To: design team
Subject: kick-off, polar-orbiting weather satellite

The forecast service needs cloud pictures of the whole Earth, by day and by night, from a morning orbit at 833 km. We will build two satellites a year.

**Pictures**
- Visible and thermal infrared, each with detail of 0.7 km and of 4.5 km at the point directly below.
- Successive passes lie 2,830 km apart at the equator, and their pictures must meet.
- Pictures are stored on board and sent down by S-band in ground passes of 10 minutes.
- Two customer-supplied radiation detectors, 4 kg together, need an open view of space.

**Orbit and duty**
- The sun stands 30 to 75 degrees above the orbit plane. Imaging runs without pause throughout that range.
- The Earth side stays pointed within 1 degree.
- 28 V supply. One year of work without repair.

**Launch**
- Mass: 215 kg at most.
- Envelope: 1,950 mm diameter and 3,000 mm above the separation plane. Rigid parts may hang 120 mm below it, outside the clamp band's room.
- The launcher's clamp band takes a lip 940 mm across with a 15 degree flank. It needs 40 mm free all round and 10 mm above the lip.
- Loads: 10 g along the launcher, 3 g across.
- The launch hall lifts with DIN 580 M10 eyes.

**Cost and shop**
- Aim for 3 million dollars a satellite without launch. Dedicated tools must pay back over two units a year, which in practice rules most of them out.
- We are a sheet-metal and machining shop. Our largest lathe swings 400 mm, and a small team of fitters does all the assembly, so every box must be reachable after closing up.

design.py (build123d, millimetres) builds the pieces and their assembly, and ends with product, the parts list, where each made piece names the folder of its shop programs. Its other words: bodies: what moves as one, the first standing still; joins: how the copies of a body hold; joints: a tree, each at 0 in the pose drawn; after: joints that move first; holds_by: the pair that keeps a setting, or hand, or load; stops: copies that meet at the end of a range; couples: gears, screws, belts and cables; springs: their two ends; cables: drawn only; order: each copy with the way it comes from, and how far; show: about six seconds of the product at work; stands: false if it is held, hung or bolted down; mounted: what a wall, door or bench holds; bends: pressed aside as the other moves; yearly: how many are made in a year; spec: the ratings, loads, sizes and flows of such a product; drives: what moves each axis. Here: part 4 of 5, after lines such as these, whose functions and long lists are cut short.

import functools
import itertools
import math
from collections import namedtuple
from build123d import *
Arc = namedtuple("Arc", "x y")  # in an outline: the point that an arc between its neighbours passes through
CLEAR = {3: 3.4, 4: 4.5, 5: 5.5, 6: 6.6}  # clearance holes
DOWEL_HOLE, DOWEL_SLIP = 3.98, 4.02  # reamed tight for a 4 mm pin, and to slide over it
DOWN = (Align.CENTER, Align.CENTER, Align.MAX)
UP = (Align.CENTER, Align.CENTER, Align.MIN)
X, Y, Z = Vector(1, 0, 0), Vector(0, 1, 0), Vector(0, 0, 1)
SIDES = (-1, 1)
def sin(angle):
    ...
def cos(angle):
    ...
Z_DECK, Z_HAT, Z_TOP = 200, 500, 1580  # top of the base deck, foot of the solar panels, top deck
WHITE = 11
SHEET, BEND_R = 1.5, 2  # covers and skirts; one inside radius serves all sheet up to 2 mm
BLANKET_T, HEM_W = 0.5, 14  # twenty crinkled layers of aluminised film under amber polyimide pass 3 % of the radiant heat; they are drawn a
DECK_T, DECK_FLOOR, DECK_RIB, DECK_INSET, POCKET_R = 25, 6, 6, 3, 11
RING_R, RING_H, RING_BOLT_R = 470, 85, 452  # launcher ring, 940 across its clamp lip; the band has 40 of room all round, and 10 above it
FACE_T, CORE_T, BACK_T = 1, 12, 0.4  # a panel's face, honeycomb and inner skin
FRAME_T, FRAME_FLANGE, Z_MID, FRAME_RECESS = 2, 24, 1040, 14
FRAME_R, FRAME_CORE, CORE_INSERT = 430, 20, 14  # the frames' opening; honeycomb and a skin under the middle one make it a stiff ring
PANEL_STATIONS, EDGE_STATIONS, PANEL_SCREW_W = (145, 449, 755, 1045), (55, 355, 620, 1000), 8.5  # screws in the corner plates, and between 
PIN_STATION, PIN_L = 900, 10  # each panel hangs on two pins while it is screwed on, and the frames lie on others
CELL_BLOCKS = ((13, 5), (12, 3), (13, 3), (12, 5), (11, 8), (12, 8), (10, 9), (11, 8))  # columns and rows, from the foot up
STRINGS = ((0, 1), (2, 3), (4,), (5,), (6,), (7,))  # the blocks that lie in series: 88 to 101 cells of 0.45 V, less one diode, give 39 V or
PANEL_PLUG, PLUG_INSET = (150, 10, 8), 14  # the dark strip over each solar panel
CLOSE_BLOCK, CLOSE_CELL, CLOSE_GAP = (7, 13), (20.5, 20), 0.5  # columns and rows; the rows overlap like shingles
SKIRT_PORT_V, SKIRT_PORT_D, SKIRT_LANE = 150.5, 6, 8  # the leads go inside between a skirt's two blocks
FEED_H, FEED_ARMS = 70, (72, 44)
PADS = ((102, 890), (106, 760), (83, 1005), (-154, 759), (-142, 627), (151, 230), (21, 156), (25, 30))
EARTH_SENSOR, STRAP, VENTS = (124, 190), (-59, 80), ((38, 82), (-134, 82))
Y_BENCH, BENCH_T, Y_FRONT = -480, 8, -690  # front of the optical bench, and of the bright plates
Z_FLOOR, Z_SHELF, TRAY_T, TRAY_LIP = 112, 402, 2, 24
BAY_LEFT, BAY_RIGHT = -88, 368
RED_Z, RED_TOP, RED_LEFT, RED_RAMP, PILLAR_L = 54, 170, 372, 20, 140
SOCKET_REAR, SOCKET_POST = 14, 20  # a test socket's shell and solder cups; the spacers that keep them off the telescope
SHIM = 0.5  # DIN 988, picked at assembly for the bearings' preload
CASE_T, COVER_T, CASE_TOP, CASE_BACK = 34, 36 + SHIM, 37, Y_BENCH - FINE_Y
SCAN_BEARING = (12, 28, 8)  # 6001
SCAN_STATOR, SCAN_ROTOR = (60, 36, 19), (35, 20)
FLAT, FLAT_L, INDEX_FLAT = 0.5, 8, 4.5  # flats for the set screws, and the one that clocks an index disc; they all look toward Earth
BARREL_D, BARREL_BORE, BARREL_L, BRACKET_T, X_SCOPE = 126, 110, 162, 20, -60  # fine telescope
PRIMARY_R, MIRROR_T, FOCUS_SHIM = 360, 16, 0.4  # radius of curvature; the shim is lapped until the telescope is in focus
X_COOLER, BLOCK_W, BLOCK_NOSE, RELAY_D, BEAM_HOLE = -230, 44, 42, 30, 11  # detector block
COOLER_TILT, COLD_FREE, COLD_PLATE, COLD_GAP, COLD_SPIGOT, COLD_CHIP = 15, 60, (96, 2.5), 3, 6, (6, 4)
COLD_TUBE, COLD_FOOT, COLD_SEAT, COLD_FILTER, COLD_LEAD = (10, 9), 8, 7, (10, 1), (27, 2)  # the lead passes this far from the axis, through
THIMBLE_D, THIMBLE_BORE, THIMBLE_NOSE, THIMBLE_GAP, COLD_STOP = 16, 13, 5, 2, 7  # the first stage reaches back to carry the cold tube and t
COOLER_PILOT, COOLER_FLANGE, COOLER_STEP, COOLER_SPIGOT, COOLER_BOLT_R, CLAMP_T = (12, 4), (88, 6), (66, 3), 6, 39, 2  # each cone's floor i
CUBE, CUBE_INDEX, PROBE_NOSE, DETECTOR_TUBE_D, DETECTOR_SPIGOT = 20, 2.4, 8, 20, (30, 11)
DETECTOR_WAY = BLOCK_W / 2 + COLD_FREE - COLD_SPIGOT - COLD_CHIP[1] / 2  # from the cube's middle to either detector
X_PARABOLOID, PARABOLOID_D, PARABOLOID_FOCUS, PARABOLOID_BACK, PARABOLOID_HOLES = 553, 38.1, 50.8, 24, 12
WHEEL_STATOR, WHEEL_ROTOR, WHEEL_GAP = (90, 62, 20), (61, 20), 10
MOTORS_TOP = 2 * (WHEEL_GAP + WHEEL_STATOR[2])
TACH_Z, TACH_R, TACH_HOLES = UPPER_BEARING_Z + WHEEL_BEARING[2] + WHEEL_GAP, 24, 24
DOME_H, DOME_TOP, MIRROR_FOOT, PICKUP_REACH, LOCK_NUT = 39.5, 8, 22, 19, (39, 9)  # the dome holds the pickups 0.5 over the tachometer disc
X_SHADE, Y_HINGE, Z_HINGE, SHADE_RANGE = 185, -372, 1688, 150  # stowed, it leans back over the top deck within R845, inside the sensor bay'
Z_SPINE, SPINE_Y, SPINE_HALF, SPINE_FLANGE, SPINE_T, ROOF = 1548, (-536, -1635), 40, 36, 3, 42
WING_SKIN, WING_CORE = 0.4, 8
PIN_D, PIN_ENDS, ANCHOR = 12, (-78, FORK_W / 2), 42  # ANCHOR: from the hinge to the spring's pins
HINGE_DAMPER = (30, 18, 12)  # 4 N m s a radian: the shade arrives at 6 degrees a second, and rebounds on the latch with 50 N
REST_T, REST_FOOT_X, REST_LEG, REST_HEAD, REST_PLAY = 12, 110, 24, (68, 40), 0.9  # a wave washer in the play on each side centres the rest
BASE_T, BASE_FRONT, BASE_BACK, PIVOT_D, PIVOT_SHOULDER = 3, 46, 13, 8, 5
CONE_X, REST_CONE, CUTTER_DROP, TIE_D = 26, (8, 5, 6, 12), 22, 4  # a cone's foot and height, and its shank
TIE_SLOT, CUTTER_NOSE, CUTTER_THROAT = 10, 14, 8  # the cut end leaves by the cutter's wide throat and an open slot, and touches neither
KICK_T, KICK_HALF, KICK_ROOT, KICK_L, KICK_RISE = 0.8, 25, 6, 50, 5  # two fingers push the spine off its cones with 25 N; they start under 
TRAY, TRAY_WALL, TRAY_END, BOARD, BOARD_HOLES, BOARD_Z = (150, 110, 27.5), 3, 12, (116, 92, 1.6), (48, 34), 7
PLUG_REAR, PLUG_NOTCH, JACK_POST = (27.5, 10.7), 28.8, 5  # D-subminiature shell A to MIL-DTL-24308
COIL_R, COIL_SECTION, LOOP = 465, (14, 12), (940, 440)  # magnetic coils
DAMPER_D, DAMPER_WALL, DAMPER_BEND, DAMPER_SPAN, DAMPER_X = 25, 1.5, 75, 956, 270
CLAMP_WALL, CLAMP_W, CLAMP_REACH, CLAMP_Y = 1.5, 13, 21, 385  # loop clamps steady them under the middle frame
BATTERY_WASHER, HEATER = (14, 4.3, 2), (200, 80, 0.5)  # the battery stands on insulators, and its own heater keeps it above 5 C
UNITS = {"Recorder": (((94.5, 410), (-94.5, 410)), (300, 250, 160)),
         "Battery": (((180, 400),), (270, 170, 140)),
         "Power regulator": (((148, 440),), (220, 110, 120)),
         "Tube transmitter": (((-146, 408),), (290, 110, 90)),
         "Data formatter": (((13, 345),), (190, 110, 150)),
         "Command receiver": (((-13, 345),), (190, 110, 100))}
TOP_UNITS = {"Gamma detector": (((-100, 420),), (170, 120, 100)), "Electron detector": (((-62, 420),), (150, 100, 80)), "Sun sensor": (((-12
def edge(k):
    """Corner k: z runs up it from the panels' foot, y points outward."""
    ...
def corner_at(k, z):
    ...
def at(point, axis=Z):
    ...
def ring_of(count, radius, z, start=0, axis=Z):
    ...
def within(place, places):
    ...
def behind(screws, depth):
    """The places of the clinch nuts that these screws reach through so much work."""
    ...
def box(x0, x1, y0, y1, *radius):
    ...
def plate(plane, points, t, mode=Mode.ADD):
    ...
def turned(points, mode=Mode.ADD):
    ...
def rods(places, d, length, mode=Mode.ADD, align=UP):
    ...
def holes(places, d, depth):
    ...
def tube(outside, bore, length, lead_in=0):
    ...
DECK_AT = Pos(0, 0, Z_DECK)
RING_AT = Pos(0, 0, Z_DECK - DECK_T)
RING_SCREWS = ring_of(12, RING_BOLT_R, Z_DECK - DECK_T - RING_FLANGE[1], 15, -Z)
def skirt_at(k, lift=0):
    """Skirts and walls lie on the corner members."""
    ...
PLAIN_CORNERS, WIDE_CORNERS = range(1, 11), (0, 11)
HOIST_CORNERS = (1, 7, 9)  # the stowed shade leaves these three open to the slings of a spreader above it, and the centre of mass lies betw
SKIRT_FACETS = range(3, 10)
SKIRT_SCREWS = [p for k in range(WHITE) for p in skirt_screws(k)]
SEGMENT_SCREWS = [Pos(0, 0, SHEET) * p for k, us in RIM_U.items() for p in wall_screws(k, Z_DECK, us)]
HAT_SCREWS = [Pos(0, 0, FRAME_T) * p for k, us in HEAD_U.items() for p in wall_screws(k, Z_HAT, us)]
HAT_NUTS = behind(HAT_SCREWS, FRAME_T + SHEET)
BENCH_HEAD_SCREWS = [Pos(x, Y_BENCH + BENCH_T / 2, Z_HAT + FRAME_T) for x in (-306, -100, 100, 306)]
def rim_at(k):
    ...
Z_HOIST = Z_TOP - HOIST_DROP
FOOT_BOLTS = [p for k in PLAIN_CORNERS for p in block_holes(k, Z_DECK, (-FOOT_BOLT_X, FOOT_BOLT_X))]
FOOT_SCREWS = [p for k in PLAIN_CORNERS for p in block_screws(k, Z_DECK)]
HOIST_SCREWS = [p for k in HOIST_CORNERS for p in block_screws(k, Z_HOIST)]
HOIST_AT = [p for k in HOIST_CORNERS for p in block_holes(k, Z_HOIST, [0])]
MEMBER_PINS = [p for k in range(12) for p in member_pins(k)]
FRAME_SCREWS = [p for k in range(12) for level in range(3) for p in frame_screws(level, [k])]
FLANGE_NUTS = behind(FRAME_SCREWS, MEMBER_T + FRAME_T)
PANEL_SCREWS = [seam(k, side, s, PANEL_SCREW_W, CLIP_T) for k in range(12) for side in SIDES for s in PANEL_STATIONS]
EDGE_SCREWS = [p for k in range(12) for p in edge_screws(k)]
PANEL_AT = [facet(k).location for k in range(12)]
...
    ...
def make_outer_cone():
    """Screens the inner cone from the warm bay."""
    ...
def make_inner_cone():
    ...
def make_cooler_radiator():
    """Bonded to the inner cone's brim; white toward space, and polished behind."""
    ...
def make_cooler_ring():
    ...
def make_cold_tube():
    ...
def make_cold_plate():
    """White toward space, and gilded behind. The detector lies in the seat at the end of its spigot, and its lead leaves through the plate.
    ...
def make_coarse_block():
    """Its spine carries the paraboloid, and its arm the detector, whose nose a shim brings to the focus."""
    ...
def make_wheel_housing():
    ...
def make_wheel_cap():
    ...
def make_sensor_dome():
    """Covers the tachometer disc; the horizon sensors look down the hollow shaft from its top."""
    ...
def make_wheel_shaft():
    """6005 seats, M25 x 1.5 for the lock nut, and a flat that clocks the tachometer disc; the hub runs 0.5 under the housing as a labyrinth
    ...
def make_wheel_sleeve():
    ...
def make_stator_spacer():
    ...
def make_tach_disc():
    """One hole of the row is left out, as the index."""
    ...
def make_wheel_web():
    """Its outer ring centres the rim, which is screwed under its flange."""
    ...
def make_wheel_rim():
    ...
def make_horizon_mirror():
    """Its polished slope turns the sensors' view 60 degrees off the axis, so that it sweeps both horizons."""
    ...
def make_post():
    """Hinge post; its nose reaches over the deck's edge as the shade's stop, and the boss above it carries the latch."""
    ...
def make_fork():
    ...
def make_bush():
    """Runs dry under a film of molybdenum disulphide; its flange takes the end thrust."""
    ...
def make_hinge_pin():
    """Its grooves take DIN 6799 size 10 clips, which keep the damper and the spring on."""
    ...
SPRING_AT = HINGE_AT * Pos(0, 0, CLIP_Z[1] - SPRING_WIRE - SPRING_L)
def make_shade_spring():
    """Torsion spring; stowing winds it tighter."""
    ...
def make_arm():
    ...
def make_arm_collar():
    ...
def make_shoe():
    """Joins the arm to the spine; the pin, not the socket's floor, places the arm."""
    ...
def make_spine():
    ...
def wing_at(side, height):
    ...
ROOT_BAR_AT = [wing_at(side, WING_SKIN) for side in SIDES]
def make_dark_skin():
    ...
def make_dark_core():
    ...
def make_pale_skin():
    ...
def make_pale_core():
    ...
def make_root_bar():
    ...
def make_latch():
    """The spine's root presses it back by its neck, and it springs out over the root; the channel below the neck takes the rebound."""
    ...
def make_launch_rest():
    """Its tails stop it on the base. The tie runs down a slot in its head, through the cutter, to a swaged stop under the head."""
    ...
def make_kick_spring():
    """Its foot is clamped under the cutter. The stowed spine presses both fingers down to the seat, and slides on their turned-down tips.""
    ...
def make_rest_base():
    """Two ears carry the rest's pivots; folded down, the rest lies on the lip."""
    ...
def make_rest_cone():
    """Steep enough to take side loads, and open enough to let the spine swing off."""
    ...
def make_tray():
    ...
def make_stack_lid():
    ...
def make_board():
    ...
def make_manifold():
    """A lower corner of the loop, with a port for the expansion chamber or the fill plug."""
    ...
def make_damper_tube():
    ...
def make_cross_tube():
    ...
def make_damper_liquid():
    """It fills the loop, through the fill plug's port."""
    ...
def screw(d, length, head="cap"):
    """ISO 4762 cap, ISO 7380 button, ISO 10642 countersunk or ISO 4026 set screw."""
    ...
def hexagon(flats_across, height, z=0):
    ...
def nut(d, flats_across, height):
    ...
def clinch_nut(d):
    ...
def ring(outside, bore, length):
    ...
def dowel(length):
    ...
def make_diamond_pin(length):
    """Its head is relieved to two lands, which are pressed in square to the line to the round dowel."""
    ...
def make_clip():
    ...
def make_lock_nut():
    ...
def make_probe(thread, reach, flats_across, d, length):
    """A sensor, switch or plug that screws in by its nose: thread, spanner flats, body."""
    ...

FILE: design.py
def make_pillar(d, flats_across, length, stud, socket):
    """A hexagon spacer, male and female."""
    with BuildPart() as part:
        hexagon(flats_across, length)
        rods([Pos(0, 0, length)], d, stud)
        rods([Pos()], d, socket, Mode.SUBTRACT)
    return part.part


def make_pivot_screw():
    shoulder = PIVOT_SHOULDER
    with BuildPart() as part:
        turned([(0, -10), (6, -10, 0.7), (6, 0), (PIVOT_D - 0.02, 0), (PIVOT_D - 0.02, shoulder), (13, shoulder), (13, shoulder + 5.5, 0.6), (0, shoulder + 5.5)])
        with BuildSketch(Plane.XY.offset(shoulder + 5.5)):
            RegularPolygon(2, 6, major_radius=False)
        extrude(amount=-3, mode=Mode.SUBTRACT)
    return part.part


def make_tensioner():
    """The tie's swaged end lies in its hollow screw."""
    with BuildPart() as part:
        turned([(TIE_D, 0.5 - SPINE_T), (8, 0.5 - SPINE_T, 0.5), (8, 0), (12, 0), (12, 16), (8, 16), (8, 20), (TIE_D, 20)])
        hexagon(14, 4)
        hexagon(10, 4, 20)
        holes([Pos(0, 0, 24)], TIE_D, 24)
    return part.part


def make_tie_end():
    """What stays in the tensioner once the cord is cut; the blade has pressed its end flat."""
    end = -SPINE_T - CUTTER_DROP + 1
    with BuildPart() as part:
        rods([Pos(0, 0, end)], TIE_D, 24 - end)
        plate(Plane.XY.offset(end), box(-3, 3, -1, 1), 3)
    return part.part


def make_damper_case():
    """Its lever is bonded on to the fork's pin, which turns it without backlash."""
    outside, bore, length = HINGE_DAMPER
    with BuildPart() as part:
        tube(outside, bore + 0.06, length)
        plate(Plane.XY.offset(length - 3), [(-12, -7), (-12, 7), (-ANCHOR, 5), Arc(-ANCHOR - 5, 0), (-ANCHOR, -5)], 3)
        holes([Pos(-ANCHOR, 0, length)], 4.1, 3)
    return part.part


def make_damper_rotor():
    with BuildPart() as part:
        with BuildSketch():
            Circle(HINGE_DAMPER[1] / 2)
            keyed_bore(PIN_D + 0.02, PIN_D / 2 - FLAT + 0.02)
        extrude(amount=HINGE_DAMPER[2])
    return part.part


def under_deck_foot():
    """A flange under the deck's floor, and the socket that comes up through it."""
    plate(Plane.XY, box(-25, 25, -13, 13, 6), 3)
    rods([Pos()], 10, DECK_FLOOR + 6, align=DOWN)
    holes(UNDER_BOLTS, CLEAR[4], 3)


def make_whip():
    """Steel tape: it is bent down along the launcher's adapter, and springs straight at separation."""
    with BuildPart() as part:
        under_deck_foot()
        turned([(0, 0), (22, 0), (22, 20), (14, 44), (0, 44)])
        plate(Plane((0, 0, 36), X, (0, cos(14), sin(14))), box(-6, 6, -0.3, 0.3), 480)
    return part.part


def make_roll_sensor():
    """Its head looks at the horizon beyond the base."""
    with BuildPart() as part:
        under_deck_foot()
        rods([Pos()], 22, 26)
        rods([at((0, -2, 20), (0, cos(LIMB), sin(LIMB)))], 26, 36)
    return part.part


def make_preamplifier():
    with BuildPart() as part:
        plate(Plane.XY, box(-31, 31, -15, 15, 4), 2)
        plate(Plane.XY, box(-20, 20, -15, 15, 2), 18)
        holes(within(PREAMPLIFIER_AT, PREAMPLIFIER_SCREWS), CLEAR[3], 2)
    return part.part


def make_socket():
    with BuildPart() as part:
        plate(Plane.XY, box(-11, 11, -30, 30, 6), 2)
        turned([(0, -SOCKET_REAR), (17, -SOCKET_REAR), (17, 2), (20, 2), (20, 12), (24, 12), (24, 24, 2), (0, 24)])
        holes([Pos(0, side * 24, 2) for side in SIDES], CLEAR[3], 2)
    return part.part


def d_shell(over):
    return [(-12.6 - over, 4 + over, 2), (-11.2 - over, -4 - over, 2), (11.2 + over, -4 - over, 2), (12.6 + over, 4 + over, 2)]


def d_flange(z):
    plate(Plane.XY.offset(z), box(-19.6, 19.6, -6.25, 6.25, 1), 1)
    holes([Pos(0, 0, z) * p for p in PLUG_BOLTS], 3.1, 1)


def make_plug():
    """The socket in a tray's wall."""
    width, height = PLUG_REAR
    with BuildPart() as part:
        d_flange(0)
        plate(Plane.XY.offset(-5), box(-width / 2, width / 2, -height / 2, height / 2, 2), 5)
        plate(Plane.XY, d_shell(0), 1 + JACK_POST)
    return part.part


def make_harness_plug():
    """Its flange is screwed to the socket's jack posts."""
    with BuildPart() as part:
        d_flange(1 + JACK_POST)
        plate(Plane.XY.offset(1.5), d_shell(0.5), JACK_POST)
        plate(Plane.XY, d_shell(0.05), 1 + JACK_POST, Mode.SUBTRACT)
        plate(Plane.XY.offset(2 + JACK_POST), box(-13, 13, -6, 6, 3), 28 - JACK_POST)
    return part.part


def make_pickup():
    with BuildPart() as part:
        plate(Plane.XY, box(-12, 12, -5, 5, 2), 4)
        plate(Plane.XY, box(-4.5, 4.5, -6, 5), 10)
        holes(PICKUP_BOLTS, CLEAR[3], 4)
    return part.part


CUTTER_L = 44


def make_cutter():
    with BuildPart() as part:
        plate(Plane.XY, box(-25, 25, -10, 10, 4), 4)
        turned([(0, -REST_T - KICK_T), (CUTTER_NOSE, -REST_T - KICK_T, 0.5), (CUTTER_NOSE, 0), (16, 0), (16, CUTTER_L, 1), (0, CUTTER_L)])
        throat = at((0, CUTTER_NOSE / 2, -REST_T / 2 - KICK_T), Y)
        holes([throat], CUTTER_THROAT, CUTTER_NOSE / 2)
        holes([throat], CLEAR[TIE_D], CUTTER_NOSE)
        holes(within(CUTTER_AT, CUTTER_SCREWS), CLEAR[4], 4)
    return part.part


def make_unit(name):
    """A case on a flanged foot, with its plugs on the side toward the middle of the deck."""
    length, width, height = {**UNITS, **TOP_UNITS}[name][1]
    x, y = width / 2 - 14, length / 2
    with BuildPart() as part:
        plate(Plane.XY, box(-width / 2, width / 2, -y, y, 5), 4)
        plate(Plane.XY, box(-x, x, -y, y, 50 if name == "Recorder" else 4), height)
        if name == "Recorder":  # the sealed joint, and the lid's crown over the reels
            plate(Plane.XY.offset(height - 50), box(-x - 6, x + 6, -y - 6, y + 6, 56), 10)
            rods([Pos(0, 0, height)], width - 60, 8)
        if name == "Battery":  # two rows of cells between end plates
            with Locations((0, 0, height)), GridLocations(0, 20, 1, 13):
                Box(width, 1.5, 30, align=DOWN, mode=Mode.SUBTRACT)
            with Locations((0, 0, height)), GridLocations(40, 20, 4, 12):
                Cylinder(4, 8, align=UP)
        if name == "Tube transmitter":
            rods([at((0, -y + 10, height), Y)], 44, length - 20)
        plate(Plane((0, y, height / 2 - 4), -X, Y), box(-min(x - 4, 30), min(x - 4, 30), -8, 8, 3), 20)
        holes(unit_feet(name), CLEAR[4], 4)
    return part.part


def make_coil():
    width, height = COIL_SECTION
    with BuildPart() as part:
        tube(2 * COIL_R + width, 2 * COIL_R - width, height)
        with PolarLocations(COIL_R + 13, 4, 45):
            Box(22, 18, 4, align=UP)
        holes(COIL_LUGS, CLEAR[4], 4)
    return part.part


HORN_TOPS, HORN_THREAD = within(COIL_AT[1], [p * Pos(0, 0, -FRAME_T) for p in STAY_SCREWS]), 10

def make_loop():
    """Two windings on one former, square to the flight path. It stands on two feet, and two horns reach up to the top deck."""
    (length, height), (width, t) = LOOP, COIL_SECTION
    with BuildPart() as part:
        former = Plane.YZ.offset(-width / 2)
        plate(former, box(-length / 2 - 20, length / 2 + 20, 16, 16 + height, 12), width)
        plate(former, box(t - length / 2 - 20, length / 2 + 20 - t, 16 + t, 16 + height - t, 6), width, Mode.SUBTRACT)
        with GridLocations(0, length + 40, 1, 2):
            Box(46, 22, 4, align=UP)
            Box(width, 22, 28, align=UP)
        for horn in HORN_TOPS:
            with Locations(horn):
                Box(width, 22, horn.position.Z - height - 16, align=DOWN)
        holes(LOOP_LUGS, CLEAR[4], 4)
        holes(HORN_TOPS, 4, HORN_THREAD)
    return part.part


def make_tube_clamp():
    radius = DAMPER_D / 2
    with BuildPart() as part:
        rods([at((0, -CLAMP_W / 2, 0), Y)], DAMPER_D + 2 * CLAMP_WALL, CLAMP_W)
        plate(Plane.XY.offset(radius), box(0, CLAMP_REACH + 6, -CLAMP_W / 2, CLAMP_W / 2), CLAMP_WALL)
        rods([at((0, -CLAMP_W / 2, 0), Y)], DAMPER_D, CLAMP_W, Mode.SUBTRACT)
        holes([CLAMP_BOLT], CLEAR[4], CLAMP_WALL)
    return part.part


def make_heater():
    """Foil, with its thermostat and its cut-out at one end."""
    length, height, t = HEATER
    with BuildPart() as part:
        plate(Plane.XY, box(-length / 2, length / 2, -height / 2, height / 2, 3), t)
        rods([Pos(length / 2 - 15, side * 10, 0) for side in SIDES], 13, 6)
    return part.part


def make_grommet(hole, bore, t):
    lip, barb = hole / 10, min(hole / 10, 1.6)
    with BuildPart() as part:
        turned([(bore, -t - lip), (hole + barb, -t - lip), (hole + barb, -t), (hole, -t), (hole, 0), (hole + 2 * lip, 0), (hole + 2 * lip, lip, lip / 3), (bore, lip)])
    return part.part


def make_tie():
    with BuildPart() as part:
        plate(Plane.YZ.offset(-2.5), box(-23, 23, 0, 40), 5)
        plate(Plane.YZ.offset(-2.5), box(-22, 22, 0.8, 39, 2), 5, Mode.SUBTRACT)
        Box(20, 46, 0.8, align=UP)
    return part.part


def make_guide():
    with BuildPart() as part:
        plate(Plane.XY.offset(-2), box(-10, 10, -58, 15, 3), 2)
        plate(Plane.XY.offset(-2), box(-7, 7, -7, 12, 1), 2, Mode.SUBTRACT)
    return part.part


def make_disc(d, t):
    with BuildPart() as part:
        rods([Pos()], d, t)
    return part.part


def make_cube():
    with BuildPart() as part:
        Box(CUBE, CUBE, CUBE)
    return part.part


def make_paraboloid():
    focus, top = PARABOLOID_FOCUS, 2 * PARABOLOID_FOCUS
    vertex = PARABOLOID_BACK - focus / 2
    with BuildPart() as part:
        Cylinder(PARABOLOID_D / 2, focus, align=UP)
        figured([(0, vertex), (0, vertex + top), (top, vertex + top)], (top / 2, vertex), place=Plane.XZ.shift_origin((-focus, 0, 0)), mode=Mode.SUBTRACT)
        rods(ring_of(2, PARABOLOID_HOLES, 0, 90), 4, 8, Mode.SUBTRACT)
        rods(ring_of(2, PARABOLOID_HOLES, 0), DOWEL_SLIP, 5, Mode.SUBTRACT)
    return part.part


def copies(shape, places, sunk=0):
    return [place * Pos(0, 0, -sunk) * shape for place in places]


if __name__ == "__main__":
    assembly = Compound(children=[
        DECK_AT * make_base_deck(),  # Base deck-1
        DECK_BLANKET_AT * make_inner_deck_blanket(),  # Inner deck blanket-1
        DECK_BLANKET_AT * make_outer_deck_blanket(),  # Outer deck blanket-1
        RING_AT * make_separation_ring(),  # Separation ring-1
        *copies(screw(6, 20), RING_SCREWS),  # Ring screw
        *copies(make_member_foot(), [corner_at(k, Z_DECK) for k in PLAIN_CORNERS]),  # Member foot
        *copies(screw(6, 50), FOOT_BOLTS),  # Foot bolt
        *copies(screw(4, 12, "sunk"), FOOT_SCREWS),  # Foot screw
        *copies(make_rim_segment(), map(rim_at, range(2, 10))),  # Rim segment
        rim_at(1) * make_rim_end(),  # Rim end-1
        *copies(screw(4, 8), SEGMENT_SCREWS),  # Segment screw
        *copies(make_skirt(), map(skirt_at, SKIRT_FACETS)),  # Skirt
        skirt_at(2) * make_umbilical_skirt(),  # Umbilical skirt-1
        skirt_at(1) * make_bay_skirt(),  # Bay skirt-1
        skirt_at(0) * make_right_wall(),  # Right wall-1
        skirt_at(10) * make_left_wall(),  # Left wall-1
        skirt_at(WHITE) * make_front_wall(),  # Front wall-1
        skirt_at(1, SHEET) * make_corner_blanket(),  # Corner blanket-1
        skirt_at(1, SHEET + BLANKET_T) * make_blanket_hem(),  # Blanket hem-1
        skirt_at(0, SHEET) * make_right_blanket(),  # Right blanket-1
        skirt_at(10, SHEET) * make_left_blanket(),  # Left blanket-1
        skirt_at(WHITE, SHEET) * make_front_blanket(),  # Front blanket-1
        *copies(screw(4, 6, "button"), SKIRT_SCREWS),  # Skirt screw
        *copies(clinch_nut(4), HAT_NUTS),  # Hat nut
        *copies(screw(4, 8), HAT_SCREWS),  # Hat screw
        *copies(screw(4, 10), BENCH_HEAD_SCREWS),  # Bench head screw
        Pos(0, 0, Z_HAT) * make_lower_frame(),  # Lower frame-1
        Pos(0, 0, Z_MID) * make_middle_frame(),  # Middle frame-1
        Pos(0, 0, Z_MID - FRAME_CORE) * make_frame_core(),  # Frame core-1
        Pos(0, 0, Z_MID_SKIN) * make_frame_skin(),  # Frame skin-1
        *copies(ring(CORE_INSERT, 4, FRAME_CORE), [Pos(p.position) for p in INSERT_AT]),  # Frame insert
        Pos(0, 0, Z_TOP) * make_top_deck(),  # Top deck-1
        *copies(clinch_nut(4), FRAME_NUTS["Lower frame"]),  # Lower frame nut
        *copies(clinch_nut(4), FRAME_NUTS["Middle frame"]),  # Middle frame nut
        *copies(clinch_nut(4), FRAME_NUTS["Top deck"]),  # Top deck nut
        *copies(make_deck_beam(), BEAM_AT),  # Deck beam
        *copies(clinch_nut(4), BEAM_NUTS),  # Beam nut
        *copies(screw(4, 8, "button"), BEAM_SCREWS),  # Beam screw
        *copies(make_corner_member(), [edge(k).location for k in PLAIN_CORNERS]),  # Corner member
        *copies(make_front_member(), [edge(k).location for k in WIDE_CORNERS]),  # Front member
        *copies(dowel(PIN_L), MEMBER_PINS, PIN_L),  # Member pin
        *copies(make_hoist_block(), [corner_at(k, Z_HOIST) for k in HOIST_CORNERS]),  # Hoist block
        *copies(screw(4, 12, "sunk"), HOIST_SCREWS),  # Hoist screw
        *copies(make_hoist_boss(), HOIST_AT),  # Hoist boss
        *copies(clinch_nut(3), FLANGE_NUTS),  # Flange nut
        *copies(screw(3, 8, "sunk"), FRAME_SCREWS),  # Frame screw
        *copies(make_solar_panel(), PANEL_AT[:WHITE]),  # Solar panel
        *copies(make_solar_core(), PANEL_AT[:WHITE]),  # Solar core
        *copies(make_solar_back(), PANEL_AT[:WHITE]),  # Solar back skin
        *copies(make_cell_block(13, 5), cell_places((13, 5))),  # Cell block 13x5
        *copies(make_cell_block(12, 3), cell_places((12, 3))),  # Cell block 12x3
        *copies(make_cell_block(13, 3), cell_places((13, 3))),  # Cell block 13x3
        *copies(make_cell_block(12, 5), cell_places((12, 5))),  # Cell block 12x5
        *copies(make_cell_block(11, 8), cell_places((11, 8))),  # Cell block 11x8
        *copies(make_cell_block(12, 8), cell_places((12, 8))),  # Cell block 12x8
        *copies(make_cell_block(10, 9), cell_places((10, 9))),  # Cell block 10x9
        *copies(make_cell_block(*CLOSE_BLOCK, CLOSE_CELL, CLOSE_GAP), SKIRT_CELLS + DECK_CELLS),  # Cell block 7x13
        PANEL_AT[WHITE] * make_white_panel(),  # White panel-1
        PANEL_AT[WHITE] * make_white_core(),  # White core-1
        PANEL_AT[WHITE] * make_white_back(),  # White back skin-1
        *copies(make_corner_plate(), [edge(k).location * Pos(0, 0, s) for k in PLAIN_CORNERS for s in PANEL_STATIONS]),  # Corner plate
        *copies(make_front_plate(), [edge(k).location * Pos(0, 0, s) for k in WIDE_CORNERS for s in PANEL_STATIONS]),  # Front plate
        *copies(screw(3, 6, "button"), PANEL_SCREWS),  # Panel screw
        *copies(screw(3, 5, "button"), EDGE_SCREWS),  # Edge screw
        *copies(make_pad(*PANEL_PLUG), PANEL_PLUG_AT),  # Panel plug
        *copies(make_pad(*WHITE_PLUG), WHITE_PLUG_AT),  # Sensor plug
        *copies(make_pad(*WHITE_PLUG), ARRAY_PLUG_AT),  # Array plug
        CUP_AT * make_antenna_cup(),  # Antenna cup-1
        *copies(clinch_nut(3), CUP_NUTS),  # Cup nut
        *copies(screw(3, 5, "button"), CUP_SCREWS),  # Cup screw
        FEED_AT * make_feed_post(),  # Feed post-1
        *copies(make_feed_cross(), [FEED_AT * Pos(0, 0, FEED_H) * Rot(0, 0, angle) for angle in (0, 180)]),  # Feed cross
        FEED_AT * make_feed_collar(),  # Feed collar-1
        CUP_AT * Pos(0, 0, -FACE_T - 4) * nut(8, 13, 4),  # Feed nut-1
        *copies(make_pad(28, 36, 6), [PANEL_AT[WHITE] * Pos(u, v, 0) for u, v in PADS]),  # Thermistor pad
        PANEL_AT[WHITE] * Pos(*EARTH_SENSOR, 0) * make_pad(26, 26, 9),  # Earth sensor-1
        PANEL_AT[WHITE] * Pos(*STRAP, 0) * make_earth_strap(),  # Bonding strip-1

        BENCH_AT * make_bench(),  # Optical bench-1
        *copies(screw(5, 18), BENCH_SCREWS),  # Bench screw
        *copies(screw(5, 18), BENCH_BACK_SCREWS),  # Mounting screw
        SHELF_AT * make_shelf(),  # Shelf-1
        FLOOR_AT * make_bay_floor(),  # Bay floor-1
        *copies(screw(4, 10), SHELF_SCREWS + FLOOR_SCREWS),  # Shelf screw
        *copies(make_reference_target(), TARGET_AT),  # Reference target
        *copies(screw(3, 6, "button"), TARGET_SCREWS),  # Target screw
        *copies(make_pad(8, 10, 3), THERMISTOR_AT),  # Target thermistor
        front_at(BAY_LEFT) * make_left_plate(),  # Left bright plate-1
        front_at(BAY_RIGHT) * make_right_plate(),  # Right bright plate-1
        *copies(clinch_nut(3), LIP_NUTS),  # Lip nut
        *copies(clinch_nut(3), PLATE_NUTS),  # Plate nut
        *copies(screw(3, 6, "button"), LEFT_SCREWS + RIGHT_SCREWS + SILVER_SCREWS[2:]),  # Plate screw
        front_at(X_SHADE) * make_baffle(),  # Baffle-1
        *copies(make_fin(), FIN_AT),  # Baffle fin
        *copies(screw(3, 8, "button"), FIN_SCREWS),  # Fin screw
        HOOD_AT * make_hood(),  # Arched hood-1
        HOOD_AT * make_hood_blanket(),  # Hood blanket-1
        *copies(screw(3, 8), HOOD_SCREWS),  # Hood screw
        AMBER_AT * make_amber_cover(),  # Amber cover-1
        AMBER_AT * make_amber_blanket(),  # Amber blanket-1
        *copies(screw(3, 8, "button"), AMBER_SCREWS),  # Amber screw
        SILVER_AT * make_silver_housing(),  # Silver housing-1
        SILVER_AT * make_silver_lid(),  # Silver lid-1
        *copies(screw(3, 8, "button"), SILVER_SCREWS[:2] + LID_SCREWS),  # Housing screw
        RED_AT * make_red_cover(),  # Red cover-1
        *copies(make_pillar(4, 8, PILLAR_L, 6, 10), PILLARS),  # Pillar
        *copies(screw(4, 8, "button"), RED_SCREWS),  # Cover screw
        *copies(make_socket(), SOCKET_AT),  # Test socket
        *copies(make_pillar(3, 5.5, SOCKET_POST, 4, 6), SOCKET_POSTS),  # Socket post
        *copies(screw(3, 5, "button"), SOCKET_SCREWS),  # Socket screw
        *copies(clinch_nut(4), behind([PURGE_AT], TRAY_T)),  # Purge nut
        PURGE_AT * make_probe(4, 4, 14, 24, 17),  # Purge cap-1
        GAIN_SENSOR_AT * make_probe(12, BENCH_T, 17, 44, 22),  # Gain sensor-1
        PREAMPLIFIER_AT * make_preamplifier(),  # Infrared preamplifier-1
        *copies(screw(3, 8), PREAMPLIFIER_SCREWS),  # Preamplifier screw
        *copies(dowel(14), UNIT_DOWELS, 14),  # Bench dowel

        FINE_AT * make_scanner_case(),  # Scanner case-1
        FINE_AT * make_scanner_cover(),  # Scanner cover-1
        *copies(screw(4, 30), CASE_SCREWS),  # Case screw
        *copies(dowel(14), [FINE_AT * Pos(x, y, -8) for x, y in CASE_DOWELS]),  # Case dowel
        *copies(ring(28, 17.2, 8), SCAN_BEARINGS),  # Scan bearing outer
        *copies(ring(17.1, 12, 8), SCAN_BEARINGS),  # Scan bearing inner
        FINE_AT * Pos(0, 0, -SCAN_STATOR[2]) * ring(*SCAN_STATOR),  # Scan stator-1
        FINE_AT * Pos(0, 0, -SCAN_ROTOR[1]) * ring(SCAN_ROTOR[0], 12.04, SCAN_ROTOR[1]),  # Scan rotor-1
        FINE_AT * make_fine_shaft(),  # Fine shaft-1
        COARSE_AT * make_coarse_shaft(),  # Coarse shaft-1
        *copies(make_scan_sleeve(), SCAN_SLEEVES),  # Scan sleeve
        *copies(ring(18, 12.1, SHIM), [p * Pos(0, 0, GEAR_L) for p in SHAFTS_AT]),  # Scan shim
        COARSE_AT * Pos(0, 0, SCAN_BEARING[2] - CASE_T) * make_long_sleeve(),  # Long sleeve-1
        FINE_AT * make_pinion(),  # Pinion-1
        COARSE_AT * make_gear(),  # Gear-1
        *copies(screw(4, 6, "set"), SET_SCREWS),  # Set screw
        *copies(make_index_sleeve(), [p * Pos(0, 0, COVER_T) for p in SHAFTS_AT]),  # Index sleeve
        *copies(make_index_disc(), [p * Pos(0, 0, SCAN_END) for p in SHAFTS_AT]),  # Index disc
        *copies(nut(12, 18, 6), [p * Pos(0, 0, SCAN_END + 1) for p in SHAFTS_AT]),  # Shaft nut
        *copies(make_pickup(), PICKUP_AT),  # Line pickup
        *copies(screw(3, 10), PICKUP_SCREWS),  # Pickup screw
        DRUM_AT * make_fine_mirror(),  # Fine mirror-1
        SMALL_DRUM_AT * make_coarse_mirror(),  # Coarse mirror-1
        SCOPE_AT * make_telescope_bracket(),  # Telescope bracket-1
        SCOPE_AT * make_primary_mirror(),  # Primary mirror-1
        *copies(screw(4, 30), PRIMARY_SCREWS),  # Primary screw
        SCOPE_AT * make_barrel(),  # Telescope barrel-1
        *copies(screw(3, 25), BARREL_SCREWS),  # Barrel screw
        SPIDER_AT * make_spider(),  # Spider-1
        SPIDER_AT * Pos(0, 0, -FOCUS_SHIM) * make_focus_shim(),  # Focus shim-1
        SPIDER_AT * Pos(0, 0, -FOCUS_SHIM) * make_secondary_mirror(),  # Secondary mirror-1
        *copies(screw(3, 8), SPIDER_SCREWS),  # Spider screw
        *copies(dowel(PIN_L), SPIDER_DOWELS, PIN_L),  # Spider dowel
        SCOPE_AT * Pos(0, 0, RELAY_SEAT - BRACKET_T - RELAY_L) * make_relay_tube(),  # Relay tube-1
        BLOCK_AT * make_detector_block(),  # Detector block-1
        CUBE_AT * make_cube(),  # Dichroic cube-1
        DETECTOR_TUBE_AT * make_detector_tube(),  # Detector tube-1
        DETECTOR_TUBE_AT * Pos(0, 0, DETECTOR_TUBE_L) * make_probe(12, PROBE_NOSE, 17, 16, 24),  # Visible detector-1
        COOLER_AT * make_cooler_base(),  # Cooler base-1
        *copies(screw(4, 16), COOLER_SCREWS),  # Cooler screw
        OUTER_CONE_AT * make_outer_cone(),  # Outer cone-1
        *copies(make_clamp_ring(), CLAMP_RING_AT),  # Clamp ring
        *copies(screw(3, 8), CONE_SCREWS),  # Cone screw
        OUTER_CONE_AT * Pos(0, 0, COOLER_STEP[1]) * make_cooler_ring(),  # Cooler ring-1
        COOLER_AT * make_cooler_hub(),  # Cooler hub-1
        COOLER_AT * Pos(0, 0, THIMBLE_NOSE) * make_disc(*COLD_FILTER),  # Cold filter-1
        INNER_CONE_AT * make_inner_cone(),  # Inner cone-1
        RADIATOR_AT * make_cooler_radiator(),  # Cooler radiator-1
        COOLER_AT * Pos(0, 0, COLD_FOOT) * make_cold_tube(),  # Cold tube-1
        COOLER_AT * Pos(0, 0, COLD_FREE) * make_cold_plate(),  # Cold plate-1

        COOLER_AT * Pos(0, 0, DETECTOR_WAY - BLOCK_W / 2) * make_disc(*COLD_CHIP),  # Infrared detector-1
        COARSE_BLOCK_AT * make_coarse_block(),  # Coarse block-1
        PARABOLOID_AT * make_paraboloid(),  # Coarse paraboloid-1
        *copies(screw(4, 18), PARABOLOID_SCREWS),  # Paraboloid screw
        PARABOLOID_DOWELS[0] * dowel(14),  # Paraboloid dowel-1
        PARABOLOID_DOWELS[1] * make_diamond_pin(14),  # Diamond pin-1
        COARSE_DETECTOR_AT * Pos(0, 0, -SHIM) * ring(18, 12.1, SHIM),  # Detector shim-1
        COARSE_DETECTOR_AT * make_probe(12, PROBE_NOSE, 17, 16, 20),  # Coarse detector-1

        DECK_AT * make_wheel_housing(),  # Wheel housing-1
        *copies(screw(5, 18), HOUSING_SCREWS),  # Wheel housing screw
        *copies(ring(47, 32.1, 12), WHEEL_BEARINGS),  # Wheel bearing outer
        *copies(ring(32, 25, 12), WHEEL_BEARINGS),  # Wheel bearing inner
        *copies(ring(*WHEEL_STATOR), WHEEL_MOTORS),  # Wheel stator
        *copies(ring(WHEEL_ROTOR[0], 25.04, WHEEL_ROTOR[1]), WHEEL_MOTORS),  # Wheel rotor
        WHEEL_SLEEVES[1] * make_stator_spacer(),  # Stator spacer-1
        *copies(make_wheel_sleeve(), WHEEL_SLEEVES),  # Wheel sleeve
        DECK_AT * Pos(0, 0, MOTORS_TOP) * ring(35, 25.1, SHIM),  # Wheel shim-1
        DECK_AT * make_wheel_shaft(),  # Wheel shaft-1
        CAP_AT * make_wheel_cap(),  # Wheel cap-1
        DECK_AT * Pos(0, 0, TACH_Z) * make_tach_disc(),  # Tachometer disc-1
        DECK_AT * Pos(0, 0, TACH_Z + 1.5) * make_lock_nut(),  # Lock nut-1
        DOME_AT * make_sensor_dome(),  # Sensor dome-1
        *copies(screw(4, 20), CAP_SCREWS),  # Cap screw
        *copies(make_probe(8, DOME_TOP, 9, 9, 30), HORIZON_SENSORS),  # Horizon sensor
        *copies(make_preamplifier(), HORIZON_AMPLIFIERS),  # Horizon preamplifier
        *copies(screw(3, 8), AMPLIFIER_SCREWS),  # Amplifier screw
        *copies(make_probe(8, PICKUP_REACH, 10, 9, 16), WHEEL_PICKUPS),  # Wheel pickup
        WEB_AT * make_wheel_web(),  # Wheel web-1
        WHEEL_RIM_AT * make_wheel_rim(),  # Wheel rim-1
        *copies(screw(5, 18), RIM_SCREWS),  # Rim screw
        *copies(screw(4, 35), HUB_SCREWS),  # Hub screw
        MIRROR_AT * make_horizon_mirror(),  # Horizon mirror-1
        *copies(screw(4, 55), MIRROR_SCREWS),  # Mirror screw

        HINGE_AT * make_post(),  # Hinge post-1
        *copies(screw(4, 18), POST_SCREWS),  # Post screw
        HINGE_AT * Rot(0, 0, -90) * make_hinge_pin(),  # Hinge pin-1
        PIN_SET_SCREW * screw(4, 6, "set"),  # Pin set screw-1
        *copies(make_clip(), [HINGE_AT * Pos(0, 0, z + 0.05) for z in CLIP_Z]),  # Pin clip
        ARM_AT * Pos(0, 0, HINGE_DAMPER_Z) * make_damper_case(),  # Hinge damper case-1
        HINGE_AT * Rot(0, 0, -90) * Pos(0, 0, HINGE_DAMPER_Z) * make_damper_rotor(),  # Hinge damper rotor-1
        SPRING_AT * make_shade_spring(),  # Shade spring-1
        POST_PIN * dowel(85),  # Post pin-1
        FORK_PIN * dowel(60),  # Fork pin-1
        ARM_AT * make_fork(),  # Fork-1
        *copies(make_bush(), BUSH_AT),  # Hinge bush
        TUBE_AT * make_arm(),  # Shade arm-1
        TUBE_AT * Pos(0, 0, 240) * make_arm_collar(),  # Arm collar-1
        SHOE_AT * make_shoe(),  # Arm shoe-1
        SHOE_PIN * dowel(32),  # Shoe pin-1
        SPINE_AT * make_spine(),  # Spine-1
        *copies(screw(5, 10), SHOE_SCREWS),  # Shoe screw
        wing_at(-1, 0) * make_dark_skin(),  # Dark wing under skin-1
        wing_at(-1, WING_SKIN) * make_dark_core(),  # Dark wing core-1
        wing_at(-1, WING_SKIN + WING_CORE) * make_dark_skin(),  # Dark wing upper skin-1
        wing_at(1, 0) * make_pale_skin(),  # Pale wing under skin-1
        wing_at(1, WING_SKIN) * make_pale_core(),  # Pale wing core-1
        wing_at(1, WING_SKIN + WING_CORE) * make_pale_skin(),  # Pale wing upper skin-1
        *copies(make_root_bar(), ROOT_BAR_AT),  # Root bar
        *copies(screw(3, 12, "button"), WING_SCREWS),  # Wing screw
        TENSIONER_AT * make_tensioner(),  # Tie tensioner-1
        TENSIONER_AT * make_tie_end(),  # Tie end-1
        LATCH_AT * make_latch(),  # Latch-1
        *copies(screw(3, 6), LATCH_SCREWS),  # Latch screw
        SHADE_SWITCH_AT * make_probe(12, 11.5, 14, 12.5, 18),  # Shade switch-1
        CUTTER_AT * make_cutter(),  # Tie cutter-1
        KICK_AT * make_kick_spring(),  # Kick spring-1
        *copies(screw(4, 12), CUTTER_SCREWS),  # Cutter screw
        REST_AT * make_launch_rest(),  # Launch rest-1
        *copies(make_rest_cone(), REST_CONES),  # Rest cone
        *copies(make_pivot_screw(), PIVOT_AT),  # Pivot screw
        *copies(ring(16, 8.4, 0.5), PIVOT_AT),  # Pivot washer
        BASE_AT * make_rest_base(),  # Rest base-1
        *copies(screw(4, 10), REST_SCREWS),  # Rest screw

        *copies(make_unit("Recorder"), unit_places("Recorder")),  # Recorder
        *copies(make_unit("Battery"), unit_places("Battery")),  # Battery
        *copies(make_unit("Power regulator"), unit_places("Power regulator")),  # Power regulator
        *copies(make_unit("Tube transmitter"), unit_places("Tube transmitter")),  # Tube transmitter
        *copies(make_unit("Data formatter"), unit_places("Data formatter")),  # Data formatter
        *copies(make_unit("Command receiver"), unit_places("Command receiver")),  # Command receiver
        *copies(screw(4, 10), UNIT_SCREWS),  # Unit screw
        *copies(ring(*BATTERY_WASHER), behind(BATTERY_SCREWS, 4)),  # Battery washer
        *copies(screw(4, 12), BATTERY_SCREWS),  # Battery screw
        HEATER_AT * make_heater(),  # Battery heater-1
        *copies(make_unit("Gamma detector"), unit_places("Gamma detector")),  # Gamma detector
        *copies(make_unit("Electron detector"), unit_places("Electron detector")),  # Electron detector
        *copies(make_unit("Sun sensor"), unit_places("Sun sensor")),  # Sun sensor
        *copies(screw(4, 10), TOP_UNIT_SCREWS),  # Detector screw
        *copies(make_tray(), TRAY_AT),  # Electronics tray
        *copies(make_board(), BOARD_AT[:2]),  # Wheel drive board
        BOARD_AT[2] * make_board(),  # Scanner drive board-1
        BOARD_AT[3] * make_board(),  # Load shed board-1
        BOARD_AT[4] * make_board(),  # Coil switch board-1
        BOARD_AT[5] * make_board(),  # Video board-1
        *copies(screw(3, 8), BOARD_SCREWS),  # Board screw
        *copies(make_plug(), [tray * PLUG_AT for tray in TRAY_AT]),  # Tray plug
        *copies(make_pillar(3, 5, JACK_POST, 1 + TRAY_WALL, 4.5), JACK_POSTS),  # Jack post
        *copies(make_harness_plug(), [tray * PLUG_AT for tray in TRAY_AT]),  # Harness plug
        *copies(screw(3, 5), PLUG_SCREWS),  # Plug screw
        *copies(make_stack_lid(), [stack * Pos(0, 0, 3 * TRAY[2]) for stack in STACK_AT]),  # Stack lid
        *copies(screw(4, 90), STACK_SCREWS),  # Stack screw
        *copies(make_coil(), COIL_AT),  # Attitude coil
        COIL_AT[1] * make_loop(),  # Momentum coil-1
        *copies(screw(4, 10), COIL_SCREWS),  # Coil screw
        *copies(screw(4, 8, "button"), STAY_SCREWS),  # Stay screw
        *copies(make_manifold(), MANIFOLD_AT),  # Damper manifold
        *copies(make_damper_tube(), DAMPER_AT),  # Damper tube
        *copies(make_cross_tube(), [p * CROSS_TUBE_AT for p in DAMPER_AT]),  # Damper cross tube
        *copies(make_damper_liquid(), DAMPER_AT),  # Damper liquid
        *copies(make_probe(12, 8, 17, 50, 80), [p * MANIFOLD_PORT for p in MANIFOLD_AT[::2]]),  # Expansion chamber
        *copies(make_probe(12, 8, 17, 14, 6), [p * MANIFOLD_PORT for p in MANIFOLD_AT[1::2]]),  # Fill plug
        *copies(screw(4, 60), DAMPER_SCREWS),  # Damper screw
        *copies(make_tube_clamp(), TUBE_CLAMP_AT),  # Tube clamp
        *copies(screw(4, 10), CLAMP_SCREWS),  # Clamp screw
        *copies(make_whip(), WHIP_AT),  # Whip antenna
        ROLL_SENSOR_AT * make_roll_sensor(),  # Roll sensor-1
        *copies(screw(4, 8), UNDER_SCREWS),  # Under deck screw
        *copies(make_probe(12, 12, 17, 16, DECK_T - DECK_FLOOR + RING_H), SEPARATION_AT),  # Separation switch
        Pos(*TOP_PORT, Z_TOP) * make_grommet(28, 22, FRAME_T),  # Grommet-1
        CORNER_PORT * make_grommet(10, 6, SHEET + BLANKET_T),  # Blanket grommet-1
        *copies(make_grommet(SKIRT_PORT_D, 4.5, SHEET), SKIRT_PORTS),  # Skirt grommet
        *copies(make_grommet(10, 8, PANEL_T), [PANEL_AT[WHITE] * Pos(u, v, 0) for u, v in WHITE_PORTS]),  # Panel grommet
        *copies(make_grommet(14, 11, BENCH_T), [at((x, Y_BENCH, z), -Y) for x, z in BENCH_PORTS]),  # Bench grommet
        *copies(make_tie(), TIE_AT),  # Harness tie
        *copies(make_guide(), GUIDE_AT),  # Harness guide
    ])


# ================================================================ the product
def names(piece, count, first=1):
    return [f"{piece}-{i}" for i in range(first, first + count)]


def put(what, way, travel):
    return {"put": [what] if isinstance(what, str) else list(what), "from": [round(v, 4) for v in Vector(way).normalized()], "travel": travel}


def outward(place):
    return place.z_axis.direction


def picked(piece, places, only=None):
    """The copies that stand at these places, each with its place."""
    spot = lambda place: tuple(round(v, 2) for v in place.position)
    wanted = set(map(spot, only or places))
    return [(name, place) for name, place in zip(names(piece, len(places)), places) if spot(place) in wanted]


def driven(piece, places, travel=25, only=None):
    """Steps for copies that go in along their own axes, those of one direction together."""
    ways = {}
    for name, place in picked(piece, places, only):
        ways.setdefault(tuple(round(v, 4) for v in outward(place)), []).append(name)
    return [put(group, way, travel) for way, group in ways.items()]


def group(name, first, *steps):
    return {"group": name, "steps": [{"put": [first]}, *steps]}


def made(piece, material, finish, **more):
    return {piece: {"folder": piece.lower().replace(" ", "_"), "material": material, "finish": finish, **more}}


def bought(piece, what, finish, grams, material="aluminium 6061-T6", **more):
    return {piece: {"bought": what, "finish": finish, "grams": grams, "material": material, **more}}


def nose(d, pitch, reach):
    return [{"male": True, "d": d, "pitch": pitch, "from": [0, 0, 0], "to": [0, 0, -reach]}]


def tapped(d, pitch, depth, places=(Pos(),)):
    return [{"male": False, "d": d, "pitch": pitch, "from": p.position, "to": p.position + Z * depth} for p in places]


def spacer(d, pitch, length, stud, socket):
    return [{"male": True, "d": d, "pitch": pitch, "from": [0, 0, length], "to": [0, 0, length + stud]}, *tapped(d, pitch, socket)]


PLATE, FORMED, STAINLESS = "aluminium 6061-T6", "aluminium 5052-H32", "stainless steel 303"
WHITE_PAINT, BLACK, BARE = "#f2ece2 paint", "#0c0c0e paint", "aluminium"
MADE = {
    (PLATE, BARE): ("Base deck", "Separation ring", "Member foot", "Hoist block", "Wheel housing", "Wheel cap", "Sensor dome", "Stator spacer", "Wheel web", "Horizon mirror", "Electronics tray", "Stack lid",
                    "Damper manifold", "Root bar", "Solar back skin", "White back skin", "Frame skin", "Fine mirror", "Primary mirror", "Secondary mirror", "Launch rest"),
    (PLATE, BLACK): ("Optical bench", "Scanner case", "Scanner cover", "Telescope bracket", "Telescope barrel", "Spider", "Relay tube", "Detector block", "Detector tube", "Coarse block", "Baffle",
                     "Hinge post", "Fork", "Shade arm", "Arm shoe", "Reference target"),
    (PLATE, WHITE_PAINT): ("Solar panel", "White panel", "Cold plate", "Cooler radiator"),
    (PLATE, "gold"): ("Coarse mirror", "Cooler base", "Cooler hub", "Clamp ring"),
    (FORMED, BARE): ("Lower frame", "Middle frame", "Deck beam", "Corner member", "Front member", "Damper tube", "Damper cross tube", "Right wall", "Left wall", "Front wall", "Amber cover", "Rest base",
                     "Left bright plate", "Right bright plate", "Silver housing", "Silver lid"),
    (FORMED, WHITE_PAINT): ("Skirt", "Umbilical skirt", "Bay skirt", "Top deck", "Corner plate", "Front plate"),
    (FORMED, BLACK): ("Shelf", "Bay floor", "Baffle fin", "Spine"),
    ("PET", "#c9781a plastic"): ("Corner blanket", "Right blanket", "Left blanket", "Front blanket", "Amber blanket", "Hood blanket", "Inner deck blanket", "Outer deck blanket"),
    ("PET", "#d98a24 plastic"): ("Blanket hem",),
    (FORMED, "#e8803a paint"): ("Rim segment", "Rim end"),
    (FORMED, "#a8281e paint"): ("Red cover",),
    (FORMED, "#e2d8c8 paint"): ("Arched hood",),
    (FORMED, "gold"): ("Outer cone", "Inner cone"),
    (STAINLESS, "stainless steel"): ("Fine shaft", "Coarse shaft", "Scan sleeve", "Long sleeve", "Index sleeve", "Pinion", "Wheel shaft", "Wheel sleeve", "Hinge pin", "Rest cone", "Hoist boss"),
    ("stainless steel 304", "stainless steel"): ("Wheel rim", "Focus shim"),
    ("stainless steel 430", "stainless steel"): ("Index disc", "Tachometer disc"),
    ("stainless spring steel 301", "stainless steel"): ("Shade spring",),
    ("phosphor bronze", "bronze"): ("Gear", "Hinge bush"),
    ("brass C360", "brass"): ("Feed post", "Feed collar", "Arm collar"),
    ("brass C260", "brass"): ("Bonding strip",),
    ("brass C260", "#2a2018 paint"): ("Feed cross",),
    ("phenolic laminate", "#8a6a3a plastic"): ("Cooler ring", "Cold tube"),
    ("FR4", "green"): ("Wheel drive board", "Scanner drive board", "Load shed board", "Coil switch board", "Video board"),
}
# Every screw and nut is locked with compound; a ball bearing is drawn as its two rings, without balls and cage
STANDARD = {
    "ISO4762 M3x5": ("Plug screw",), "ISO4762 M3x6": ("Latch screw",), "ISO4762 M3x8": ("Hood screw", "Spider screw", "Cone screw", "Board screw", "Preamplifier screw", "Amplifier screw"),
    "ISO4762 M3x10": ("Pickup screw",), "ISO4762 M3x25": ("Barrel screw",), "ISO4762 M4x8": ("Hat screw", "Segment screw", "Under deck screw"),
    "ISO4762 M4x10": ("Detector screw", "Coil screw", "Bench head screw", "Shelf screw", "Unit screw", "Rest screw", "Clamp screw"), "ISO4762 M4x12": ("Cutter screw", "Battery screw"),
    "ISO4762 M4x16": ("Cooler screw",), "ISO4762 M4x18": ("Post screw", "Paraboloid screw"), "ISO4762 M4x20": ("Cap screw",), "ISO4762 M4x30": ("Case screw", "Primary screw"), "ISO4762 M4x35": ("Hub screw",),
    "ISO4762 M4x55": ("Mirror screw",), "ISO4762 M4x60": ("Damper screw",), "ISO4762 M4x90": ("Stack screw",), "ISO4762 M5x10": ("Shoe screw",),
    "ISO4762 M5x18": ("Bench screw", "Mounting screw", "Wheel housing screw", "Rim screw"), "ISO4762 M6x20": ("Ring screw",), "ISO4762 M6x50": ("Foot bolt",),
    "ISO7380 M3x5": ("Cup screw", "Socket screw", "Edge screw"), "ISO7380 M3x6": ("Panel screw", "Plate screw", "Target screw"), "ISO7380 M3x8": ("Amber screw", "Housing screw", "Fin screw"), "ISO7380 M3x12": ("Wing screw",),
    "ISO7380 M4x6": ("Skirt screw",), "ISO7380 M4x8": ("Cover screw", "Beam screw", "Stay screw"), "ISO10642 M3x8": ("Frame screw",), "ISO10642 M4x12": ("Foot screw", "Hoist screw"), "ISO4026 M4x6": ("Set screw", "Pin set screw"),
    "CLINCH M3": ("Cup nut", "Flange nut", "Lip nut", "Plate nut"), "CLINCH M4": ("Hat nut", "Lower frame nut", "Middle frame nut", "Top deck nut", "Beam nut", "Purge nut"),
    "ISO4035 M8": ("Feed nut",), "ISO4035 M12x1": ("Shaft nut",), "DIN6799 10": ("Pin clip",), "DIN137 M8": ("Pivot washer",),
    "ISO2338 4x10": ("Member pin", "Spider dowel"), "ISO2338 4x14": ("Case dowel", "Bench dowel", "Paraboloid dowel"), "ISO2338 4x32": ("Shoe pin",), "ISO2338 4x60": ("Fork pin",), "ISO2338 4x85": ("Post pin",),
    "BEARING 6001": ("Scan bearing outer", "Scan bearing inner"), "BEARING 6005": ("Wheel bearing outer", "Wheel bearing inner"),
}
WHEEL_MOTOR = "frameless brushless DC torque motor 90 x 20 for vacuum, three-phase, 16 poles, with three Hall sensors, 28 V 1.4 A, 19.5 ohm, 0.6 N m"
SCAN_MOTOR = "frameless hysteresis synchronous motor 60 x 19, two-phase 28 V 0.4 A, 0.1 N m at 320 rpm"
ROTARY_DAMPER, SHIM_12 = "sealed rotary viscous damper 30 x 12 with lever, 4 N m s a radian", "shim ring DIN 988 12 x 18 x 0.5"
HONEYCOMB, CASE = "aluminium honeycomb core, 3.2 mm cell, 50 kg/m3, cut to size", "#3a3c40 paint"
PIECES = {piece: entry for (material, finish), listed in MADE.items() for name in listed for piece, entry in made(name, material, finish).items()}
PIECES |= {name: {"bought": size} for size, listed in STANDARD.items() for name in listed}
PIECES |= made("Antenna cup", FORMED, "#1c1210 paint", inside=WHITE_PAINT)
PIECES |= made("Latch", "stainless spring steel 301", "stainless steel", flexible=True)
PIECES |= made("Kick spring", "stainless spring steel 301", "stainless steel", flexible=True)
for wing in ("Dark", "Pale"):
    for face, colour in (("under", "#34102f paint"), ("upper", "#ece6d2 paint")):
        PIECES[f"{wing} wing {face} skin"] = {"folder": f"{wing.lower()}_wing_skin", "material": PLATE, "finish": colour}
CELL_EXTRAS = {CELL_BLOCKS[block]: " and blocking diode" * (block == string[-1]) for string in STRINGS for block in string} | {CLOSE_BLOCK: ", a shunt diode on each column and blocking diode"}
for (columns, rows), diodes in CELL_EXTRAS.items():
    cells = columns * rows
    PIECES |= bought(f"Cell block {columns}x{rows}", f"solar cell module, {cells} silicon cells 20 x 20 in series, with cover glass{diodes}, {cells * 0.45:.0f} V {cells * 0.055:.1f} W", "#0d0b1c paint", round(cells * 0.55), "silicon")

for entry in (
        bought("Solar core", HONEYCOMB, BARE, 135), bought("White core", HONEYCOMB, BARE, 240), bought("Dark wing core", HONEYCOMB, "#cdbf9c paint", 255), bought("Pale wing core", HONEYCOMB, "#ece6d2 paint", 225),
        bought("Frame core", HONEYCOMB, BARE, 385), bought("Frame insert", "potted insert for sandwich panels, M4, 14 x 20", BARE, 8, threads=tapped(4, 0.7, FRAME_CORE)),
        bought("Target thermistor", "potted precision thermistor 10 kohm, 0.1 K", BLACK, 1, "epoxy"),
        bought("Thermistor pad", "potted thermistor pad 10 kohm", WHITE_PAINT, 8, "epoxy"), bought("Earth sensor", "silicon photodiode albedo sensor", "#3a2420 paint", 14),
        bought("Wheel stator", WHEEL_MOTOR, "copper", 420, "steel"), bought("Wheel rotor", WHEEL_MOTOR, "steel", 340, "steel"),
        bought("Scan stator", SCAN_MOTOR, "copper", 220, "steel"), bought("Scan rotor", SCAN_MOTOR, "steel", 120, "steel"),
        bought("Lock nut", "bearing lock nut KMK5 M25x1.5 with locking insert", "steel", 30, "steel", threads=tapped(25, 1.5, LOCK_NUT[1])),
        bought("Wheel shim", "shim ring DIN 988 25 x 35 x 0.5", "steel", 2, "steel"), bought("Scan shim", SHIM_12, "steel", 0.6, "steel"), bought("Detector shim", SHIM_12, "steel", 0.6, "steel"),
        bought("Horizon sensor", "infrared horizon sensor, germanium-immersed bolometer, M8x0.75", "gold", 15, threads=nose(8, 0.75, DOME_TOP)),
        bought("Horizon preamplifier", "bolometer preamplifier with bias bridge, AC-coupled and restored on space, gain 5000, 12 V 10 mA", "gold", 45),
        bought("Wheel pickup", "magnetic speed pickup M8x0.75", "stainless steel", 14, "stainless steel", threads=nose(8, 0.75, PICKUP_REACH)),
        bought("Line pickup", "magnetic index pickup", BLACK, 8),
        bought("Roll sensor", "infrared horizon sensor with germanium lens and flange, 28 V 0.5 W", BARE, 110),
        bought("Gain sensor", "silicon photometer with preamplifier, M12x1", "#2a1a20 paint", 110, threads=nose(12, 1, BENCH_T)),
        bought("Visible detector", "silicon photodiode detector with preamplifier, M12x1", "gold", 25, threads=nose(12, 1, PROBE_NOSE)),
        bought("Coarse detector", "two-colour detector, silicon over pyroelectric, with two preamplifiers, M12x1", "gold", 25, threads=nose(12, 1, PROBE_NOSE)),
        bought("Infrared detector", "HgCdTe infrared detector for 105 K, immersed on a germanium lens with a 1 mm field", "gold", 1), bought("Cold filter", "germanium band filter 10 x 1, 10.4 to 12.5 um", BLACK, 0.4, "glass"),
        bought("Infrared preamplifier", "low-noise HgCdTe preamplifier with bias source, gain 1000, 12 V", "gold", 45),
        bought("Dichroic cube", "zinc selenide dichroic beam splitter cube 20 mm", "clear", 42, "glass"),
        bought("Coarse paraboloid", "90 degree off-axis parabolic mirror 38.1 mm, f 50.8, protected silver", BARE, 75, threads=tapped(4, 0.7, 8, ring_of(2, PARABOLOID_HOLES, 0, 90))),
        bought("Diamond pin", "diamond locating pin, shank 4 m6 x 10, head 4 g6 x 4 with 1 mm lands", "stainless steel", 1.3, "stainless steel"),
        bought("Shade switch", "flush inductive proximity switch M12x1, 4 mm, 28 V", "stainless steel", 22, threads=nose(12, 1, 11.5)),
        bought("Separation switch", "plunger separation switch M12x1, changeover, 28 V 10 A", "stainless steel", 70, threads=nose(12, 1, 12)),
        bought("Tie cutter", "pyrotechnic cable cutter with an open throat and two bridgewires, 1 ohm, fires at 3.5 A", "stainless steel", 90),
        bought("Tie end", "aramid cord 4 mm with swaged ends, as cut", "#c8b060 plastic", 1, "PA6"),
        bought("Tie tensioner", "cable tensioner with hollow screw and lock nut, M8x0.75, for 4 mm cord", "stainless steel", 16, "stainless steel", threads=nose(8, 0.75, SPINE_T - 0.5)),
        bought("Pivot screw", "shoulder screw 8 x 5, M6", "stainless steel", 9, "stainless steel", threads=nose(6, 1, 10)),
        bought("Hinge damper case", ROTARY_DAMPER, BLACK, 24), bought("Hinge damper rotor", ROTARY_DAMPER, "stainless steel", 13, "stainless steel"),
        bought("Purge cap", "red purge port cap M4", "#a8281e paint", 20, threads=nose(4, 0.7, 4)),
        bought("Test socket", "circular flange connector, 19 pins, with its arming plug", "#9a6a3a paint", 45),
        bought("Tray plug", "D-subminiature socket, 15 pins, 7.5 A", "gold", 10), bought("Harness plug", "D-subminiature plug with hood, 15 pins, 7.5 A", "gold", 18),
        bought("Panel plug", "strip connector, 5 A, plug and socket", "#1a1216 plastic", 20, "PA6"), bought("Sensor plug", "miniature connector, 9 pins, plug and socket", "#1a1216 plastic", 5, "PA6"),
        bought("Array plug", "miniature connector, 3 A, plug and socket", "#1a1216 plastic", 5, "PA6"),
        bought("Pillar", "hexagon spacer M4 x 140, male and female", BARE, 21, threads=spacer(4, 0.7, PILLAR_L, 6, 10)),
        bought("Socket post", "hexagon spacer M3 x 20, male and female", "brass", 4, "brass", threads=spacer(3, 0.5, SOCKET_POST, 4, 6)),
        bought("Jack post", "D-subminiature jack post M3 x 5", "brass", 1, "brass", threads=spacer(3, 0.5, JACK_POST, 1 + TRAY_WALL, 4.5)),
        bought("Whip antenna", "VHF quarter-wave steel tape antenna on its flanged insulator", "stainless steel", 80),
        bought("Expansion chamber", "bellows expansion chamber 90 cm3, M12x1 with bonded seal", "stainless steel", 190, threads=nose(12, 1, 8)),
        bought("Damper liquid", "perfluorocarbon liquid FC-43, 1.05 litres", "clear", 1950, "liquid"), bought("Tube clamp", "nylon loop clamp MS25281 for 25 mm tube", "#ece8dc plastic", 3, "PA6", flexible=True),
        bought("Fill plug", "sealing screw plug M12x1", BARE, 7, threads=nose(12, 1, 8)),
        bought("Attitude coil", "air-core magnetic torquer coil 930 mm, potted, 28 V 280 ohm", "copper", 900, "copper"),
        bought("Momentum coil", "air-core magnetic torquer coil 980 x 440, two windings, 28 V 280 ohm", "copper", 890, "copper",
               threads=tapped(4, 0.7, HORN_THREAD, [p * Pos(0, 0, -HORN_THREAD) for p in HORN_TOPS])),
        bought("Grommet", "rubber grommet for a 28 mm hole", "black rubber", 5, "silicone"),
        bought("Blanket grommet", "rubber grommet for a 10 mm hole", "black rubber", 1, "silicone"), bought("Panel grommet", "long rubber grommet for a 10 mm hole", "white rubber", 1, "silicone"),
        bought("Bench grommet", "long rubber grommet for a 14 mm hole", "black rubber", 1, "silicone"), bought("Skirt grommet", "rubber grommet for a 6 mm hole", "black rubber", 0.3, "silicone"),
        bought("Harness tie", "nylon cable tie on a bonded base", "white plastic", 2, "PA6"), bought("Harness guide", "nylon cable guide, bonded", "white plastic", 3, "PA6"),
        bought("Recorder", "sealed satellite tape recorder with record and playback commands, 28 V 12 W", CASE, 9000),
        bought("Battery", "nickel-cadmium battery, 23 cells, 28 V 6 Ah, with fuse and thermistor", CASE, 9500), bought("Battery washer", "glass-epoxy insulating washer 4.3 x 14 x 2", "#b8b070 plastic", 0.5, "epoxy"),
        bought("Battery heater", "polyimide foil heater 28 V 10 W with 5 C thermostat and 30 C cut-out", "#c9781a plastic", 25, "PET"),
        bought("Power regulator", "charge regulator with two peak-power trackers (25 to 90 V, 92 %) and fused outlets, 28 V 10 A", CASE, 3500),
        bought("Tube transmitter", "S-band travelling-wave-tube transmitter with on and off command, 20 W output, 28 V 70 W", "gold", 4500),
        bought("Data formatter", "digitiser, formatter, clock and encryptor, 28 V 10 W", CASE, 3500),
        bought("Command receiver", "command receiver, decoder and telemetry unit, 28 V 5 W", CASE, 2500),
        bought("Gamma detector", "gamma radiation detector, 28 V 2 W", BARE, 2500), bought("Electron detector", "electron spectrometer, 28 V 1 W", BARE, 1400), bought("Sun sensor", "digital sun sensor, 28 V 0.3 W", BLACK, 250)):
    PIECES |= entry


def cells_on(k):
    return [f"Cell block {c}x{r}-{k + 1 + WHITE * CELL_BLOCKS[:i].count((c, r))}" for i, (c, r) in enumerate(CELL_BLOCKS)]


WALLS = {0: "Right", 10: "Left", WHITE: "Front"}  # two hat nuts in each, in this order
SKIRTS = {k: f"Skirt-{i + 1}" for i, k in enumerate(SKIRT_FACETS)}
SKIRT_BLOCKS, DECK_BLOCKS = names("Cell block 7x13", len(SKIRT_CELLS)), names("Cell block 7x13", len(DECK_CELLS), len(SKIRT_CELLS) + 1)
*SKIRT_PLUGS, DECK_PLUG = names("Array plug", len(ARRAY_PLUG_AT))
